**Line-laser positioner for wheel balancers**

**Who needs it**
- Tyre fitters who stick balance weights inside alloy rims. The balancer shows the wheel's angle, but the fitter judges the spot by eye and often needs a second try.
- An add-on box throws a line of light inside the rim, where the weight belongs.

**What it must do**
- Start with one press of a gloved finger, with the wheel standing close in front.
- Stay lit for 25 to 35 s with both hands free, then go out by itself.
- Throw a line in the vertical plane through the shaft, over at least 100°, visible under workshop lights and true within 5 mm at a rim radius of 190 mm.
- Work without a cable: 30 hours of light on a charge (a month's work), and ready after six months in a drawer.
- Charge fully within 5 hours from a USB-C phone charger, while mounted.

**What it must fit**
- Two M3 threaded holes in the balancer's flat cover, level and 66 mm apart, with the shaft's vertical plane midway between them.
- Room centred on the holes: 90 mm wide, 55 mm high, 35 mm proud. Only the charging cable may reach beyond it.
- The fitter can turn the line at least 3° either way to true it.
- At most 80 g, as the cover is thin.

**Loads and surroundings**
- A careless 30 N press; 20 N when plugging in.
- Indoors, 5 to 40 °C, dusty, never hosed.

**Standards**
- Laser class 1 (IEC 60825-1); USB-C (IEC 62680-1-3).

**Business**
- 20,000 a year, at a factory cost of €12 or less.
- We mould and assemble small electronic housings. Our tools take at most two side slides each, and assembly is by hand at a bench.

# The design

**1. Turn the brief into numbers**

- 5 mm at a radius of 190 mm is a tilt of 1.5°. The line must therefore be set square on each unit, not left to moulding tolerances.
- The laser draws 20 mA and an indicator 2 mA. For 30 h that is 22 × 30 = 660 mAh.
- A 30 N press on the top or an end tries to slide the box along the cover and spoil the aim. The 20 N plug force tries to push the socket back into the box.

**2. Let the mounting holes set the length**

The screws must stay reachable, so the box lies between them. A small M3 washer is 6 mm across, which leaves 66 − 2 × 3 = 60 mm. A 7 mm washer would foul the wall.

The laser sits at the middle of that length, in the shaft's plane.

**3. Put the cell below the laser, not behind it**

A stock line module is 22 mm long. With a 10 mm cell behind it and a 2 mm rear wall, the box would stand 34 mm proud before any padding, board or bend in the leads. The limit is 35 mm. There is height to spare, so the cell goes underneath.

A round 18650 cell is 65 mm long, and the room inside is 56.4 mm. A flat 800 mAh pouch, 42 × 20 × 10 mm, fits.

- Its 20 mm width sets the depth: 1.8 mm front wall, 21.2 mm of room and 2 mm of plate make 25 mm.
- The height is a stack: cell and foam, a level control board, then the laser and button. That makes 36 mm.

**4. Buy the laser focused, and turn it last**

Building up a diode, collimator and line lens would need optical setting at our bench, which works against the €12. A bought module comes focused, power-regulated and rated class 1, with a 120° fan.

Only its rotation is left to set. The 9 mm brass nose stands 2 mm proud of its collar, so it can be gripped and turned. Three crush ribs in the collar hold it by 0.04 mm each until glue sets.

The collar could be part of the body. Made separately it costs a small tool and a glue joint, but the one bore that needs hundredths of a millimetre can then be corrected without touching the body's tool.

In many such modules the barrel is connected to the plus lead, so the supply switches that lead and the exposed nose is dead at rest.

**5. Put the button on top**

On the front, a press would push the box onto the cover and load the aim less. But the hand would have to go between wheel and box, so the button goes on top. The indicator shares that wall, and one slide forms both holes.

The button is a stock M12 type with a 9 mm plunger, 1.8 mm above its bezel, and a 1.5 mm stroke. A rubber ring under the bezel keeps dust out.

Take the top wall as a cantilever from the front wall, with the load spread to 31 mm. Then 30 N × 8.7 mm ÷ (31 × 1.8² ÷ 6) is about 16 MPa, against roughly 40 MPa yield for ABS.

**6. Time and charge on one board**

A timer chip counts 30 s, set by a resistor. It draws almost nothing at rest, which the six months in a drawer require. A small linear charger feeds the cell at about 0.28 A and stops when the cell's thermistor reads too cold or too hot.

The USB-C socket is soldered to the board and looks out of the end wall. The board slides in from the rear, then 1.2 mm sideways, so that the socket enters its port. Left free, it could slide back out under the plug's push.

A 6 × 1.5 mm key on the rear plate enters a notch in the board and locks it. At its root, 20 N × 6.8 mm ÷ (1.5 × 6² ÷ 6) is 15 MPa.

**7. Make the case of bare ABS**

Body and rear plate hold about 16 cm³ of material. In die-cast zinc with the same walls that is over 100 g, beyond the 80 g limit. Aluminium would pass on mass, but trimming and coating work against the price. Black ABS comes out of the tool finished and can be solvent-glued to the collar.

**8. Hold the aim with two slotted ears**

The ears are part of the rear plate, so no bracket is needed. Each slot is 3.5 × 8.2 mm and gives an M3 screw 2.6 mm of travel up and down. Moved opposite ways, the slots turn the box a little over 4°.

At 0.1 N·m each screw clamps with about 0.1 ÷ (0.2 × 0.003) = 167 N. With friction of 0.2, an ear holds 33 N. The ear nearer the button carries 30 × 48.5 ÷ 66 = 22 N.

**Making**

- **Body:** injection moulded ABS, 1.8 mm walls, 1.5° draft; one slide for the top holes, one for the port.
- **Rear plate:** injection moulded ABS in a straight-pull tool; slots, key, lip and screw wells all lie in the line of draw.
- **Collar:** injection moulded ABS, parted under its flange.
- **Control board:** etched FR4, with components reflowed on the upper side only, so that its back can bear on foam.
- **Foam pads:** two, die-cut from soft foam with one adhesive face.
- **Bought:** laser module, button with nut and seal, indicator, socket, cell with protection and thermistor, two 2.2 × 9.5 mm tapping screws.

**Assembly**

1. Solder the socket to the board; stick the pads to the cell.
2. Fit the button, its seal and nut; lock the nut with a dab of glue.
3. Glue in the indicator and the collar.
4. Push the laser module in from the front, leads first.
5. Slide the board into its guides, then sideways into the port. Plug in the button, laser and indicator leads at its rear edge.
6. Slide in the cell and plug it in last.
7. Fit the rear plate and two screws. One screw is offset by 2.5 mm, so the plate goes on one way only.
8. Bolt the closed unit to a jig by its ears, light it, turn the nose until the line is square, and wick in glue from the front.

**Check against the brief**

- **One press, wheel in front:** met for a bare finger; the glove is to be tried. Fully pressed, the plunger stands only 0.3 mm above its bezel, so a thick glove may need a taller one.
- **Lit for 25 to 35 s:** 30 s set; to be tested.
- **Line over 100°:** met, 120° by the module's rating. The fan is dimmer toward its ends, so visibility is to be tested.
- **Within 5 mm:** to be tested. The slots correct tilt only. Swinging the beam sideways needs a shim under one ear, not yet among the parts; 0.5 mm gives 0.4°.
- **30 h of light:** met on a new cell, 800 ÷ 22 = 36 h. An aged or cold one must still give 660 ÷ 800 = 83% of its charge; to be tested.
- **Six months in a drawer:** an estimated 5 µA takes 22 mAh, besides the cell's own self-discharge; to be tested.
- **Charged in 5 h:** 800 ÷ 280 = 2.9 h plus the final taper; to be tested.
- **Charging while mounted:** met; the plug's grip clears even a 3 mm high screw head on its washer by about 3 mm.
- **M3 holes 66 mm apart:** the pitch is met, with 6 mm washers only. These just touch the end walls, so the fit isn't shown. The tolerances must be added up before release, and the body shortened if they, with the turn below, exceed the washers' play; then the fit is to be tested on moulded parts.
- **Room:** met. The ears span 76 mm and the nose stands 30.2 mm proud. With the box at the top of its slots, the plunger is 24.1 mm above the holes, where 27.5 mm is free.
- **3° of turn:** met on nominal sizes, about 4°. At that angle the end walls push the washers 0.08 mm outward, within their play on the screws.
- **80 g:** met, about 50 g by adding up the pieces.
- **30 N press:** wall met, 16 of about 40 MPa. The ears' grip is to be tested over time: the washers press on the ABS at about 20 MPa, so it will creep and the screws may need retightening. If a third of the clamp is lost, the aim can slip; a longer steel washer along each slot must then spread the load.
- **20 N at the plug:** met, 15 of about 40 MPa in the key.
- **5 to 40 °C and dust:** to be tested. The port is open to dust, and the wall behind its recess is only about 1 mm thick. If dust gets in, the port needs a cap, which the model lacks. The charger gives off about 0.36 W; the cell's warmth at 40 °C must be worked out, as the thermistor may stop the charge.
- **Class 1:** the module is bought to it; the finished unit is to be tested.
- **USB-C:** the mouth has the standard's size; charging is to be tested with common chargers.
- **Two slides a tool:** met; the body has two, the other tools none.
- **Hand assembly:** met; only the line needs setting, on a jig.
- **€12:** not costed; pieces, tools and bench time must be priced at 20,000 a year before release. The stock module and button, uncoated ABS, two case screws and the lack of a bracket serve it.

design.py (build123d, millimetres) builds the pieces and their assembly, and ends with product, the parts list, where each made piece names the folder of its shop programs. Its other words: bodies: what moves as one, the first standing still; joins: how the copies of a body hold; joints: a tree, each at 0 in the pose drawn; order: each copy with the way it comes from, and how far; show: about six seconds of the product at work; stands: false if it is held, hung or bolted down; mounted: what a wall, door or bench holds; yearly: how many are made in a year; spec: the ratings, loads, sizes and flows of such a product; harnesses: wires and cables with their ends, holds and runs, cut to length.

FILE: design.py
"""Rechargeable line-laser positioner for a wheel balancer."""
from math import radians, sqrt, tan

from build123d import *

# Case. Body and rear plate are drawn from their seam: x along, y up, z toward the front.
LENGTH, HEIGHT, DEPTH = 60, 36, 25
CORNER_R, EDGE_R, DRAFT = 3.5, 2.8, 1.5
PLATE_T = 3
EAR_D, EAR_BLEND = 16, 3
SLOT_PITCH, SLOT_W, SLOT_L, SLOT_R = 66, 3.5, 8.2, 1.5  # for M3 screws on small washers, ISO 7092
WALL, RIB, RIB_DRAFT, ROOT_R = 1.8, 1.2, 0.5, 0.5
LIP_T, LIP_H, LIP_PLAY, RECESS = 1.1, 1.5, 0.15, 1
SCREW_D, SCREW_L, SCREW_TIP, HEAD_D, HEAD_H = 2.2, 9.5, 1.76, 4.2, 1.8  # DIN 7981 ST2.2
SCREW_INSET, SCREW_OFFSET = 5.9, 2.5  # one screw is offset, so that the plate screws on one way only
BOSS_D, BOSS_H, PILOT_D = 4.6, 10, 1.8
WELL_D, WELL_BORE, WELL_FLOOR, WELL_HOLE = 7.3, 5.3, 1.5, 2.4  # for a PH1 driver
BODY_D = DEPTH - PLATE_T
ROOM_D = BODY_D - WALL
WELL_H = ROOM_D - BOSS_H
SCREWS = [(SCREW_INSET - LENGTH / 2, SCREW_INSET - HEIGHT / 2), (LENGTH / 2 - SCREW_INSET, HEIGHT / 2 - SCREW_INSET - SCREW_OFFSET)]

# Fittings in the walls
FITTING_X, FITTING_Z = 15.5, 11.5  # button and indicator lie to either side of the middle
BEZEL_D, BEZEL_TOP_D, BEZEL_H, BEZEL_RIM = 14, 10.4, 1.4, 0.3
PLUNGER_D, PLUNGER_H, STROKE = 9, 3.2, 1.5
SEAL_D, SEAL_T, SEAL_GAP = 13.4, 0.6, 0.5  # free and squeezed
BUTTON_THREAD, BUTTON_THREAD_L, BUTTON_L, BUTTON_NUT = 12, 8, 12, 14  # M12 x 0.75
PANEL_PITCH, NUT_T, HOLE_PLAY, TAG_PITCH, TAG_L = 0.75, 2, 0.2, 5, 3.5
LED_D, LED_HOLE = 3, 3.1
LED_H, LED_FLANGE_D, LED_FLANGE, LED_LEAD, LED_PITCH = 5.2, 3.8, 1, 4, 2.5
LED_RIB_H, LED_RIB_PITCH = 1.8, 3.6

# Charging port in the far end. Its rim is level with the wall's foot, so nothing overhangs the mounting screw.
PORT_L, PORT_W, PORT_R, PORT_RIM, PORT_DEPTH = 12.6, 6.8, 2.5, 1, 1.1
SOCKET_W, SOCKET_H, SOCKET_L, SOCKET_R, SOCKET_OUT = 8.94, 3.2, 6.8, 1.2, 1.2  # USB-C receptacle, over the board's edge
MOUTH_W, MOUTH_H, MOUTH_L, TONGUE_W, TONGUE_T, TONGUE_L = 8.34, 2.56, 6.2, 6.69, 0.7, 4.45  # USB-C, IEC 62680-1-3

# Laser: a bought line module in a collar. The beam leaves along +z.
LASER_Y, NOSE_OUT = 6.2, 5.2
COLLAR_D, COLLAR_TOP_D, COLLAR_H, COLLAR_RIM, COLLAR_CROWN = 14, 10.4, 3.2, 1, 8
NOSE_D, NOSE_R, APERTURE, NOSE_LIP = 9, 0.4, 5.6, 0.6
FLUTE_PITCH, FLUTE_R, FLUTE_COUNT = 0.7, 0.6, 7
SHANK_D, SHOULDER_T, GLUE_PLAY = 11.6, 1, 0.2
CRUSH_R, CRUSH, CRUSH_COUNT = 0.4, 0.04, 3
MODULE_L, NOSE_L, SLEEVE_D, LINE_LENS_D, LINE_LENS_T, CHAMFER = 22, 12, 7.6, 6.2, 1.4, 0.2
COLLAR_SEAT = NOSE_L - NOSE_OUT

# Cell and control board
CELL_L, CELL_W, CELL_T, CELL_TAPE, CELL_X = 42, 20, 10, 4, 2.6  # size 102040
CELL_PLAY, FENCE_H = 0.5, 3.7
PAD_L, PAD_W, PAD_T, PAD_R = 31, 14, 2, 2  # soft foam, squeezed by a quarter; the rest is room for the cell to swell
BOARD_L, BOARD_W, BOARD_T, BOARD_R, BOARD_X, BOARD_Y = 53.5, 15, 1.2, 1.5, 0.8, -2.4
GUIDE_L, GUIDE_PLAY, CLAW_H = 4, 0.2, 2.4
KEY_X, KEY_L, KEY_T, KEY_LEAD, NOTCH_DEPTH = -20.5, 6, 1.5, 0.6, 2  # from the board's middle
BOARD_Z = ROOM_D - (GUIDE_PLAY + BOARD_W) / 2
POUCH_L, POUCH_X = CELL_L - CELL_TAPE, CELL_X - CELL_TAPE / 2

# Seats on the walls, z outward
SLOPE, RIB_SLOPE = tan(radians(DRAFT)), tan(radians(RIB_DRAFT))
BUTTON_HOLE_AT, LED_SEAT = (Location((x, HEIGHT / 2, FITTING_Z), (-90, 0, 0)) for x in (-FITTING_X, FITTING_X))
BUTTON_SEAT = BUTTON_HOLE_AT * Location((0, 0, -FITTING_Z * SLOPE), (DRAFT, 0, 0))
PORT_SEAT = Location((LENGTH / 2, BOARD_Y + (BOARD_T + SOCKET_H) / 2, BOARD_Z), (0, 90, 0))
WALL_HOLES = [(BUTTON_HOLE_AT, BUTTON_THREAD + HOLE_PLAY), (LED_SEAT, LED_HOLE)]
HOLE_DEPTH = WALL + LED_RIB_H + 0.5
# The cell lies midway between the floor and the board
CELL_Z = (ROOM_D - RECESS) / 2
CELL_Y = (WALL - HEIGHT / 2 + CELL_Z * SLOPE + BOARD_Y - BOARD_T / 2) / 2

UP, DOWN = (Align.CENTER, Align.CENTER, Align.MIN), (Align.CENTER, Align.CENTER, Align.MAX)


def port_opening():
    with BuildSketch(Plane(PORT_SEAT)) as opening:
        RectangleRounded(SOCKET_W + 2 * HOLE_PLAY, SOCKET_H + 2 * HOLE_PLAY, SOCKET_R + HOLE_PLAY)
    return opening.sketch


def make_body():
    with BuildPart() as room:
        with BuildSketch():
            RectangleRounded(LENGTH - 2 * WALL, HEIGHT - 2 * WALL, CORNER_R - WALL)
        extrude(amount=ROOM_D, taper=DRAFT)
        fillet(room.faces().sort_by(Axis.Z)[-1].edges(), EDGE_R - WALL)
    inner_front = Plane.XY.offset(ROOM_D)
    rib_x, rib_y = LENGTH / 2 - WALL + 0.3, HEIGHT / 2 - WALL + 0.3  # where ribs end in the walls
    guide_x, guide_y = rib_x - GUIDE_L / 2, (BOARD_T + GUIDE_PLAY + RIB) / 2
    with BuildPart() as body:
        with BuildSketch():
            RectangleRounded(LENGTH, HEIGHT, CORNER_R)
        extrude(amount=BODY_D, taper=DRAFT)
        fillet(body.faces().sort_by(Axis.Z)[-1].edges(), EDGE_R)
        add(room.part, mode=Mode.SUBTRACT)
        with BuildSketch(inner_front):  # screw bosses, each tied to two walls
            for (x, y), turn in zip(SCREWS, (180, 0)):
                with Locations(Location((x, y), turn)):
                    Circle(BOSS_D / 2)
                    Rectangle(rib_x - abs(x), RIB, align=(Align.MIN, Align.CENTER))
                    Rectangle(RIB, rib_y - abs(y), align=(Align.CENTER, Align.MIN))
        extrude(amount=-BOSS_H, taper=RIB_DRAFT)
        with Locations(*[(x, y, WELL_H) for x, y in SCREWS]):
            Cone(PILOT_D / 2, PILOT_D / 2 - BOSS_H * RIB_SLOPE, BOSS_H, align=UP, mode=Mode.SUBTRACT)
            Cone(SCREW_D / 2, PILOT_D / 2, 0.5, align=UP, mode=Mode.SUBTRACT)
        with BuildSketch(inner_front):  # guides for the control board and a fence at each end of the pouch
            with Locations((-guide_x, BOARD_Y + guide_y), (-guide_x, BOARD_Y - guide_y), (guide_x, BOARD_Y - guide_y)):
                Rectangle(GUIDE_L, RIB)
            with Locations((POUCH_X, FENCE_H + WALL - HEIGHT / 2)):
                with GridLocations(POUCH_L + 2 * CELL_PLAY + RIB, 0, 2, 1):
                    Rectangle(RIB, FENCE_H + 0.3, align=(Align.CENTER, Align.MAX))
        extrude(amount=LIP_H + 2 - ROOM_D, taper=RIB_DRAFT)
        with BuildSketch(inner_front):  # the fourth guide stops short of the socket
            with Locations((guide_x, BOARD_Y + guide_y)):
                Rectangle(GUIDE_L, RIB)
        extrude(amount=-CLAW_H, taper=RIB_DRAFT)
        with BuildSketch(inner_front):  # two ribs that set the indicator's height
            with Locations((FITTING_X, rib_y)):
                with GridLocations(LED_RIB_PITCH, 0, 2, 1):
                    Rectangle(RIB, LED_RIB_H + 0.6, align=(Align.CENTER, Align.MAX))
        extrude(amount=FITTING_Z - LED_D - ROOM_D, taper=RIB_DRAFT)
        with Locations((0, LASER_Y, BODY_D)):
            Hole((SHANK_D + GLUE_PLAY) / 2, WALL)
        for seat, d in WALL_HOLES:
            with Locations(seat):
                Hole(d / 2, HOLE_DEPTH)
        with BuildSketch(Plane(PORT_SEAT)):  # charging port: rim, recess and opening
            RectangleRounded(PORT_L + 2 * PORT_RIM, PORT_W + 2 * PORT_RIM, PORT_R + PORT_RIM)
        extrude(amount=-PORT_DEPTH)
        with BuildSketch(Plane(PORT_SEAT)):
            RectangleRounded(PORT_L, PORT_W, PORT_R)
        extrude(amount=-PORT_DEPTH, mode=Mode.SUBTRACT)
        extrude(port_opening(), amount=-HOLE_DEPTH, mode=Mode.SUBTRACT)
    return body.part


def make_rear_plate():
    lip_l, lip_h, lip_r = LENGTH - 2 * (WALL + LIP_PLAY), HEIGHT - 2 * (WALL + LIP_PLAY), CORNER_R - WALL
    with BuildPart() as plate:
        with BuildSketch() as outline:
            RectangleRounded(LENGTH, HEIGHT, CORNER_R)
            SlotCenterToCenter(LENGTH, EAR_D)
            fillet([v for v in outline.vertices() if abs(abs(v.Y) - EAR_D / 2) < 0.01], EAR_BLEND)
        extrude(amount=-PLATE_T, taper=DRAFT)
        with BuildSketch():
            with GridLocations(SLOT_PITCH, 0, 2, 1):
                RectangleRounded(SLOT_W, SLOT_L, SLOT_R)
        extrude(amount=-PLATE_T, taper=-DRAFT, mode=Mode.SUBTRACT)
        with BuildSketch() as inside:
            RectangleRounded(lip_l - 2 * LIP_T, lip_h - 2 * LIP_T, lip_r - LIP_T)
        extrude(amount=-RECESS, mode=Mode.SUBTRACT)
        fillet(plate.edges().filter_by_position(Axis.Z, -RECESS - 0.01, -RECESS + 0.01), ROOT_R)
        with BuildSketch():  # locating lip, left open at the wells
            RectangleRounded(lip_l, lip_h, lip_r)
            add(inside.sketch, mode=Mode.SUBTRACT)
            with Locations(*SCREWS):
                Rectangle(WELL_D + 2, WELL_D + 2, mode=Mode.SUBTRACT)
        extrude(amount=LIP_H)
        floor = Plane.XY.offset(-RECESS)
        with BuildSketch(floor):  # key that enters the control board's notch and takes the plug's push
            with Locations((BOARD_X + KEY_X, BOARD_Y)):
                Rectangle(KEY_L, KEY_T)
        extrude(amount=RECESS + BOARD_Z - (BOARD_W + GUIDE_PLAY) / 2 + NOTCH_DEPTH, taper=RIB_DRAFT)
        fillet(plate.edges(Select.LAST).group_by(Axis.Z)[0], ROOT_R)
        chamfer(plate.edges().group_by(Axis.Z)[-1].filter_by(Axis.Y), KEY_LEAD)
        with BuildSketch(floor):  # wells that take the screw heads down to the bosses
            with Locations(*SCREWS):
                Circle(WELL_D / 2)
        extrude(amount=RECESS + WELL_H, taper=RIB_DRAFT)
        with BuildSketch(Plane.XY.offset(-PLATE_T)):
            with Locations(*SCREWS):
                Circle(WELL_BORE / 2)
        extrude(amount=PLATE_T + WELL_H - WELL_FLOOR, taper=RIB_DRAFT, mode=Mode.SUBTRACT)
        with Locations(*[(x, y, WELL_H) for x, y in SCREWS]):
            Hole(WELL_HOLE / 2, WELL_FLOOR)
    return plate.part


def make_collar():
    """Drawn from the face that lies on the body."""
    bore, end = (NOSE_D + GLUE_PLAY) / 2, -COLLAR_SEAT - SHOULDER_T
    mouth, passage = bore + (COLLAR_H + COLLAR_SEAT) * RIB_SLOPE, SLEEVE_D / 2 + HOLE_PLAY
    with BuildPart() as collar:
        with BuildSketch(Plane.XZ):
            with BuildLine():
                Polyline((COLLAR_TOP_D / 2, COLLAR_H), (mouth, COLLAR_H), (bore, -COLLAR_SEAT), (passage, -COLLAR_SEAT), (passage, end),
                         (SHANK_D / 2 - 0.1, end), (SHANK_D / 2, -WALL), (SHANK_D / 2, 0), (COLLAR_D / 2, 0), (COLLAR_D / 2, COLLAR_RIM))
                RadiusArc((COLLAR_D / 2, COLLAR_RIM), (COLLAR_TOP_D / 2, COLLAR_H), -COLLAR_CROWN)
            make_face()
        revolve(axis=Axis.Z)
        with Locations((0, 0, -COLLAR_SEAT)):  # crush ribs hold the module square, and as it is turned, until the glue sets
            with PolarLocations(NOSE_D / 2 - CRUSH + CRUSH_R, CRUSH_COUNT, start_angle=90):
                Cylinder(CRUSH_R, COLLAR_SEAT + COLLAR_H - 1, align=UP)
    return collar.part


def make_lens_housing():
    """The module's brass barrel; the diode and collimator inside it are left out"""
    with BuildPart() as housing:
        Cylinder(NOSE_D / 2, NOSE_L, align=DOWN)
        fillet(housing.edges().sort_by(Axis.Z)[-1], NOSE_R)
        chamfer(housing.edges().sort_by(Axis.Z)[0], CHAMFER)
        Hole(APERTURE / 2, NOSE_LIP)
        with Locations((0, 0, -NOSE_LIP)):
            Cylinder(LINE_LENS_D / 2, LINE_LENS_T, align=DOWN, mode=Mode.SUBTRACT)
    return housing.part


def make_line_lens():
    """The module's wave lens, flat behind; its maker's ripple is drawn as round flutes along x"""
    with BuildPart() as lens:
        with BuildSketch(Plane.YZ):
            with Locations((0, -sqrt(FLUTE_R ** 2 - FLUTE_PITCH ** 2 / 4) + 0.02)):
                with GridLocations(FLUTE_PITCH, 0, FLUTE_COUNT, 1):
                    Circle(FLUTE_R)
        extrude(amount=APERTURE, both=True)
        Cylinder(APERTURE / 2 - 0.1, LINE_LENS_T, mode=Mode.INTERSECT)
        Cylinder(LINE_LENS_D / 2, LINE_LENS_T, align=DOWN)
    return lens.part


def make_laser_driver():
    """The module's driver in its shrink sleeve."""
    with BuildPart() as driver:
        Cylinder(SLEEVE_D / 2, MODULE_L - NOSE_L, align=DOWN)
        fillet(driver.edges().sort_by(Axis.Z)[0], 1)
    return driver.part


def make_control_board():
    with BuildPart() as board:
        with BuildSketch():
            RectangleRounded(BOARD_L, BOARD_W, BOARD_R)
            with Locations((KEY_X, BOARD_W / 2)):
                RectangleRounded(KEY_L + GUIDE_PLAY, 2 * NOTCH_DEPTH, 0.5, mode=Mode.SUBTRACT)
        extrude(amount=BOARD_T)
    return board.part


def make_button_body():
    with BuildPart() as body:
        Cylinder(BEZEL_D / 2, BEZEL_RIM, align=UP)
        with Locations((0, 0, BEZEL_RIM)):
            Cone(BEZEL_D / 2, BEZEL_TOP_D / 2, BEZEL_H - BEZEL_RIM, align=UP)
        Cylinder(BUTTON_THREAD / 2, BUTTON_THREAD_L, align=DOWN)
        Cylinder(BUTTON_THREAD / 2 - 1, BUTTON_L, align=DOWN)
        with Locations((-TAG_PITCH / 2, 0, -BUTTON_L), (TAG_PITCH / 2, 0, -BUTTON_L)):
            Box(0.5, 2, TAG_L, align=DOWN)
        with Locations((0, 0, BEZEL_H)):
            Hole(PLUNGER_D / 2 + 0.1, BEZEL_H + 1 + STROKE)
    return body.part


def make_plunger():
    with BuildPart() as plunger:
        with Locations((0, 0, PLUNGER_H)):
            Cylinder(PLUNGER_D / 2, PLUNGER_H + 1, align=DOWN)
        fillet(plunger.edges().sort_by(Axis.Z)[-1], 0.4)
    return plunger.part


def make_button_seal():
    with BuildPart() as seal:
        Cylinder(SEAL_D / 2, SEAL_T)
        Hole(BUTTON_THREAD / 2)
    return seal.part


def make_button_nut():
    with BuildPart() as nut:
        with BuildSketch():
            RegularPolygon(BUTTON_NUT / 2, 6, major_radius=False)
            Circle(BUTTON_THREAD / 2, mode=Mode.SUBTRACT)
        extrude(amount=-NUT_T)
    return nut.part


def make_socket():
    """Drawn from its mouth; its contacts and the four stakes that go into the board are left out"""
    with BuildPart() as socket:
        with BuildSketch():
            RectangleRounded(SOCKET_W, SOCKET_H, SOCKET_R)
        extrude(amount=-SOCKET_L)
        with BuildSketch():
            SlotOverall(MOUTH_W, MOUTH_H)
        extrude(amount=-MOUTH_L, mode=Mode.SUBTRACT)
        with Locations((0, 0, -MOUTH_L)):
            Box(TONGUE_W, TONGUE_T, TONGUE_L, align=UP)
    return socket.part


def make_indicator():
    with BuildPart() as led:
        Cylinder(LED_D / 2, LED_H, align=UP)
        fillet(led.edges().sort_by(Axis.Z)[-1], LED_D / 2 - 0.05)
        Cylinder(LED_FLANGE_D / 2, LED_FLANGE, align=UP)
        with GridLocations(LED_PITCH, 0, 2, 1):
            Box(0.5, 0.5, LED_LEAD, align=DOWN)
    return led.part


def make_cell():
    """Drawn from the pouch's middle, with its taped protection board toward +x."""
    with BuildPart() as cell:
        Box(POUCH_L, CELL_W, CELL_T)
        fillet(cell.edges().filter_by(Axis.X), 0.3 * CELL_T)
        with Locations((CELL_L / 2, 0)):
            Box(CELL_TAPE, CELL_W - 2, CELL_T / 2)
    return cell.part


def make_foam_pad():
    with BuildPart() as pad:
        with BuildSketch():
            RectangleRounded(PAD_L, PAD_W, PAD_R)
        extrude(amount=PAD_T)
    return pad.part


def make_screw():
    with BuildPart() as screw:
        Cylinder(HEAD_D / 2, HEAD_H, align=UP)
        fillet(screw.edges().sort_by(Axis.Z)[-1], 0.8)
        with Locations((0, 0, HEAD_H)):
            for angle in (0, 90):
                Box(SCREW_D, 0.5, 1, rotation=(0, 0, angle), align=DOWN, mode=Mode.SUBTRACT)
        Cylinder(SCREW_D / 2, SCREW_L - SCREW_TIP, align=DOWN)
        with Locations((0, 0, -SCREW_L)):
            Cone(0.2, SCREW_D / 2, SCREW_TIP, align=UP)
    return screw.part


# Places in the product
CASE = Location((0, -PLATE_T, HEIGHT / 2), (90, 0, 0))
BUTTON = CASE * BUTTON_SEAT * Pos(Z=SEAL_GAP)
SOCKET = CASE * PORT_SEAT * Pos(Z=BOARD_X + (BOARD_L - LENGTH) / 2 + SOCKET_OUT)
CELL = CASE * Location((POUCH_X, CELL_Y, CELL_Z), (-90, 0, 0))
INDICATOR = CASE * LED_SEAT * Pos(Z=-WALL - LED_RIB_H - LED_FLANGE - FITTING_Z * SLOPE)
NOSE = CASE * Pos(0, LASER_Y, BODY_D + NOSE_OUT)
BOARD = CASE * Location((BOARD_X, BOARD_Y - BOARD_T / 2, BOARD_Z), (-90, 0, 0))


def spot(place, x=0, y=0, z=0):
    return [round(v, 2) for v in (place * Pos(x, y, z)).position]


def way(place):
    return [round(v, 4) for v in Plane(place).z_dir]


if __name__ == "__main__":
    pad, screw = make_foam_pad(), make_screw()
    assembly = Compound(children=[
        CASE * make_body(),  # Body
        CASE * make_rear_plate(),  # Rear plate
        *[CASE * Location((x, y, WELL_H - WELL_FLOOR), (180, 0, 0)) * screw for x, y in SCREWS],  # Case screw
        NOSE * Pos(Z=-NOSE_OUT) * make_collar(),  # Collar
        NOSE * make_lens_housing(),  # Lens housing
        NOSE * Pos(Z=-NOSE_LIP) * make_line_lens(),  # Line lens
        NOSE * Pos(Z=-NOSE_L) * make_laser_driver(),  # Laser driver
        BOARD * make_control_board(),  # Control board
        BUTTON * make_button_body(),  # Button body
        BUTTON * make_plunger(),  # Button plunger
        BUTTON * Pos(Z=-SEAL_GAP / 2) * make_button_seal(),  # Button seal
        BUTTON * Pos(Z=-SEAL_GAP - WALL) * make_button_nut(),  # Button nut
        INDICATOR * make_indicator(),  # Indicator LED
        SOCKET * make_socket(),  # Charging socket
        CELL * make_cell(),  # Cell
        *[CELL * Pos(Z=z) * pad for z in (-CELL_T / 2 - PAD_T, CELL_T / 2)],  # Foam pad
    ])


def thread(male, d, pitch, start, end):
    return [{"male": male, "d": d, "pitch": pitch, "from": [0, 0, start], "to": [0, 0, end]}]


def tags(copy, place, pitch, z, out, by="solder", count=2):
    """The terminals of a bought unit, side by side along its x."""
    pins = {str(n + 1): spot(place, (n - (count - 1) / 2) * pitch, z=z) for n in range(count)}
    return {"on": copy, "by": by, "at": spot(place, z=z), "out": out, "pins": pins}


def leads(name, after, socket, unit, route, *wires):
    """Wires that go in with a unit and are plugged in at the control board's rear edge while the case is open."""
    plugged = "@battery" if after == "@battery" else "@board"
    return {"name": name, "after": after, "runs": [["board", *route, "unit"]],
            "ends": {"board": {"board": "Control board-1", "ref": socket, "after": plugged}, "unit": unit},
            "wires": [[net, f"board.{pin}", f"unit.{pin}", f"AWG28 {colour}", amps] for pin, (net, colour, amps) in enumerate(wires, 1)]}


PUSH_BUTTON = "panel push button 12 mm, momentary, raised, short body, 2 A"
LASER = "line laser module 9 x 22 mm, 650 nm, 120 degree fan, class 1, 3 V 20 mA, focused and power-regulated, with leads"
REAR, FRONT = [0, 1, 0], [0, -1, 0]

product = {
    "name": "Wheel balancer laser positioner",
    "yearly": 20000,
    "pieces": {
        "Body": {"folder": "body", "material": "ABS", "finish": "#26262a plastic"},
        "Rear plate": {"folder": "rear_plate", "material": "ABS", "finish": "#26262a plastic"},
        "Collar": {"folder": "collar", "material": "ABS", "finish": "#26262a plastic"},
        "Control board": {"folder": "control_board", "material": "FR4", "finish": "green"},
        "Foam pad": {"folder": "foam_pad", "material": "foam", "finish": "black foam"},
        "Case screw": {"bought": f"TAPPING {SCREW_D}x{SCREW_L}"},
        "Lens housing": {"bought": LASER, "material": "brass", "finish": "brass", "grams": 4},
        "Line lens": {"bought": LASER, "material": "acrylic", "finish": "clear", "grams": 0.05},
        "Laser driver": {"bought": LASER, "material": "circuit board in a shrink sleeve", "finish": "black plastic", "grams": 0.5},
        "Indicator LED": {"bought": "LED 3", "finish": "clear"},
        "Button body": {"bought": PUSH_BUTTON, "material": "brass", "finish": "chrome", "grams": 4,
                        "threads": thread(True, BUTTON_THREAD, PANEL_PITCH, 0, -BUTTON_THREAD_L)},
        "Button plunger": {"bought": PUSH_BUTTON, "material": "brass", "finish": "chrome", "grams": 0.8},
        "Button seal": {"bought": "flat sealing ring 12 x 13.4 x 0.6", "material": "rubber NBR", "finish": "black rubber", "grams": 0.02},
        "Button nut": {"bought": "panel nut M12 x 0.75", "material": "brass", "finish": "nickel", "grams": 0.9,
                       "threads": thread(False, BUTTON_THREAD, PANEL_PITCH, 0, -NUT_T)},
        "Charging socket": {"bought": "USB-C socket for boards, 6 pins, power only, 5 V 3 A", "material": "stainless steel", "finish": "nickel", "grams": 0.5},
        "Cell": {"bought": "lithium polymer pouch cell 102040, 3.7 V, 800 mAh, with protection board, 10k NTC thermistor and three leads",
                 "material": "foil pouch, lithium polymer", "finish": "aluminium", "grams": 16},
    },
    "bodies": {"case": ["Body-1"], "plunger": ["Button plunger-1"]},
    "joins": [
        # The module is glued last: the closed unit is bolted to a jig by its ears and lit, the nose is turned until the line is square,
        # and glue is wicked in from the front
        ["Collar-1", "Body-1", "glue"], ["Lens housing-1", "Collar-1", "glue"],
        ["Indicator LED-1", "Body-1", "glue"], ["Charging socket-1", "Control board-1", "solder"],
        ["Button nut-1", "Button body-1", "glue"],  # a dab locks the nut
        # Each pad holds to the cell by its one adhesive face
        ["Foam pad-1", "Cell-1", "glue"], ["Foam pad-2", "Cell-1", "glue"],
    ],
    "joints": [{"name": "press", "type": "slide", "on": "case", "moves": "plunger", "at": spot(BUTTON, z=BEZEL_H),
                "axis": [-v for v in way(BUTTON)], "range": [0, STROKE]}],
    "order": [
        {"group": "board", "steps": [
            {"put": ["Control board-1"]},
            {"put": ["Charging socket-1"], "from": [0, 0, 1], "travel": 5}]},
        {"group": "battery", "steps": [
            {"put": ["Cell-1"]},
            {"put": ["Foam pad-1"], "from": [0, 0, -1], "travel": 5},
            {"put": ["Foam pad-2"], "from": [0, 0, 1], "travel": 5}]},
        {"put": ["Body-1"]},
        {"put": ["Button seal-1"], "from": way(BUTTON), "travel": 5},
        {"put": ["Button body-1", "Button plunger-1"], "from": way(BUTTON), "travel": 25},
        {"put": ["Button nut-1"], "path": [[-14.2 * v for v in way(BUTTON)], [0, 30, 0]]},
        {"put": ["Indicator LED-1"], "path": [[-5 * v for v in way(INDICATOR)], [0, 30, 0]]},
        {"put": ["Collar-1"], "from": FRONT, "travel": 15},
        {"put": ["Lens housing-1", "Line lens-1", "Laser driver-1"], "from": FRONT, "travel": 35},
        {"put": ["@board"], "path": [[-SOCKET_OUT, 0, 0], [0, 30, 0]]},
        {"put": ["@battery"], "from": REAR, "travel": 30},
        {"put": ["Rear plate-1"], "from": REAR, "travel": 20},
        {"put": ["Case screw-1", "Case screw-2"], "from": REAR, "travel": 25},
    ],
    "harnesses": [
        leads("Button leads", "Button nut-1", "J4", tags("Button body-1", BUTTON, TAG_PITCH, -BUTTON_L - TAG_L + 1, REAR),
              [36, [-12, -4, 24], [-15, -4.5, 30], [-20, -6, 27]], ("START", "yellow", 0.001), ("DELAY", "yellow", 0.001)),
        leads("Laser leads", "Lens housing-1", "J3", tags("Laser driver-1", NOSE, 2, -MODULE_L, REAR, "lead"),
              [34, [-6, -4, 23], [-5, -4, 30], [0, -4, 30]], ("LASER", "red", 0.02), ("GND", "black", 0.02)),
        leads("Indicator leads", "Indicator LED-1", "J5", tags("Indicator LED-1", INDICATOR, LED_PITCH, 1 - LED_LEAD, REAR),
              [35, [6, -4, 23], [8, -5, 30], [13, -6, 30]], ("LED_K", "black", 0.002), ("LED_A", "white", 0.002)),
        leads("Cell leads", "@battery", "J2", tags("Cell-1", CELL * Location((POUCH_L / 2 + CELL_TAPE, 0, 0), (0, 0, 90)), 2, 0, [1, 0, 0], "lead", 3),
              [38, [16, -4, 19], [22, -4.5, 15], [26, -7, 10]], ("VBAT", "red", 0.3), ("GND", "black", 0.3), ("TEMP", "white", 0.001)),
    ],
    "show": [{"move": {"press": STROKE}, "seconds": 0.8}, {"light": True, "seconds": 0.5}, {"move": {"press": 0}, "seconds": 0.7},
             {"light": True, "seconds": 3}, {"light": False, "seconds": 1}],
    "stands": False,
    "mounted": ["Rear plate-1"],
    "spec": {"size": [LENGTH + EAR_D, None, None], "volts": 3.7, "watts": 0.08, "run_hours": 30,
             "mates": [["Rear plate-1", "two M3 slots 66 apart"], ["Charging socket-1", "USB-C"]],
             "loads": [{"on": "Button body-1", "newtons": 30, "way": [0, 0, -1]}, {"on": "Charging socket-1", "newtons": 20, "way": [-1, 0, 0]}]},
}
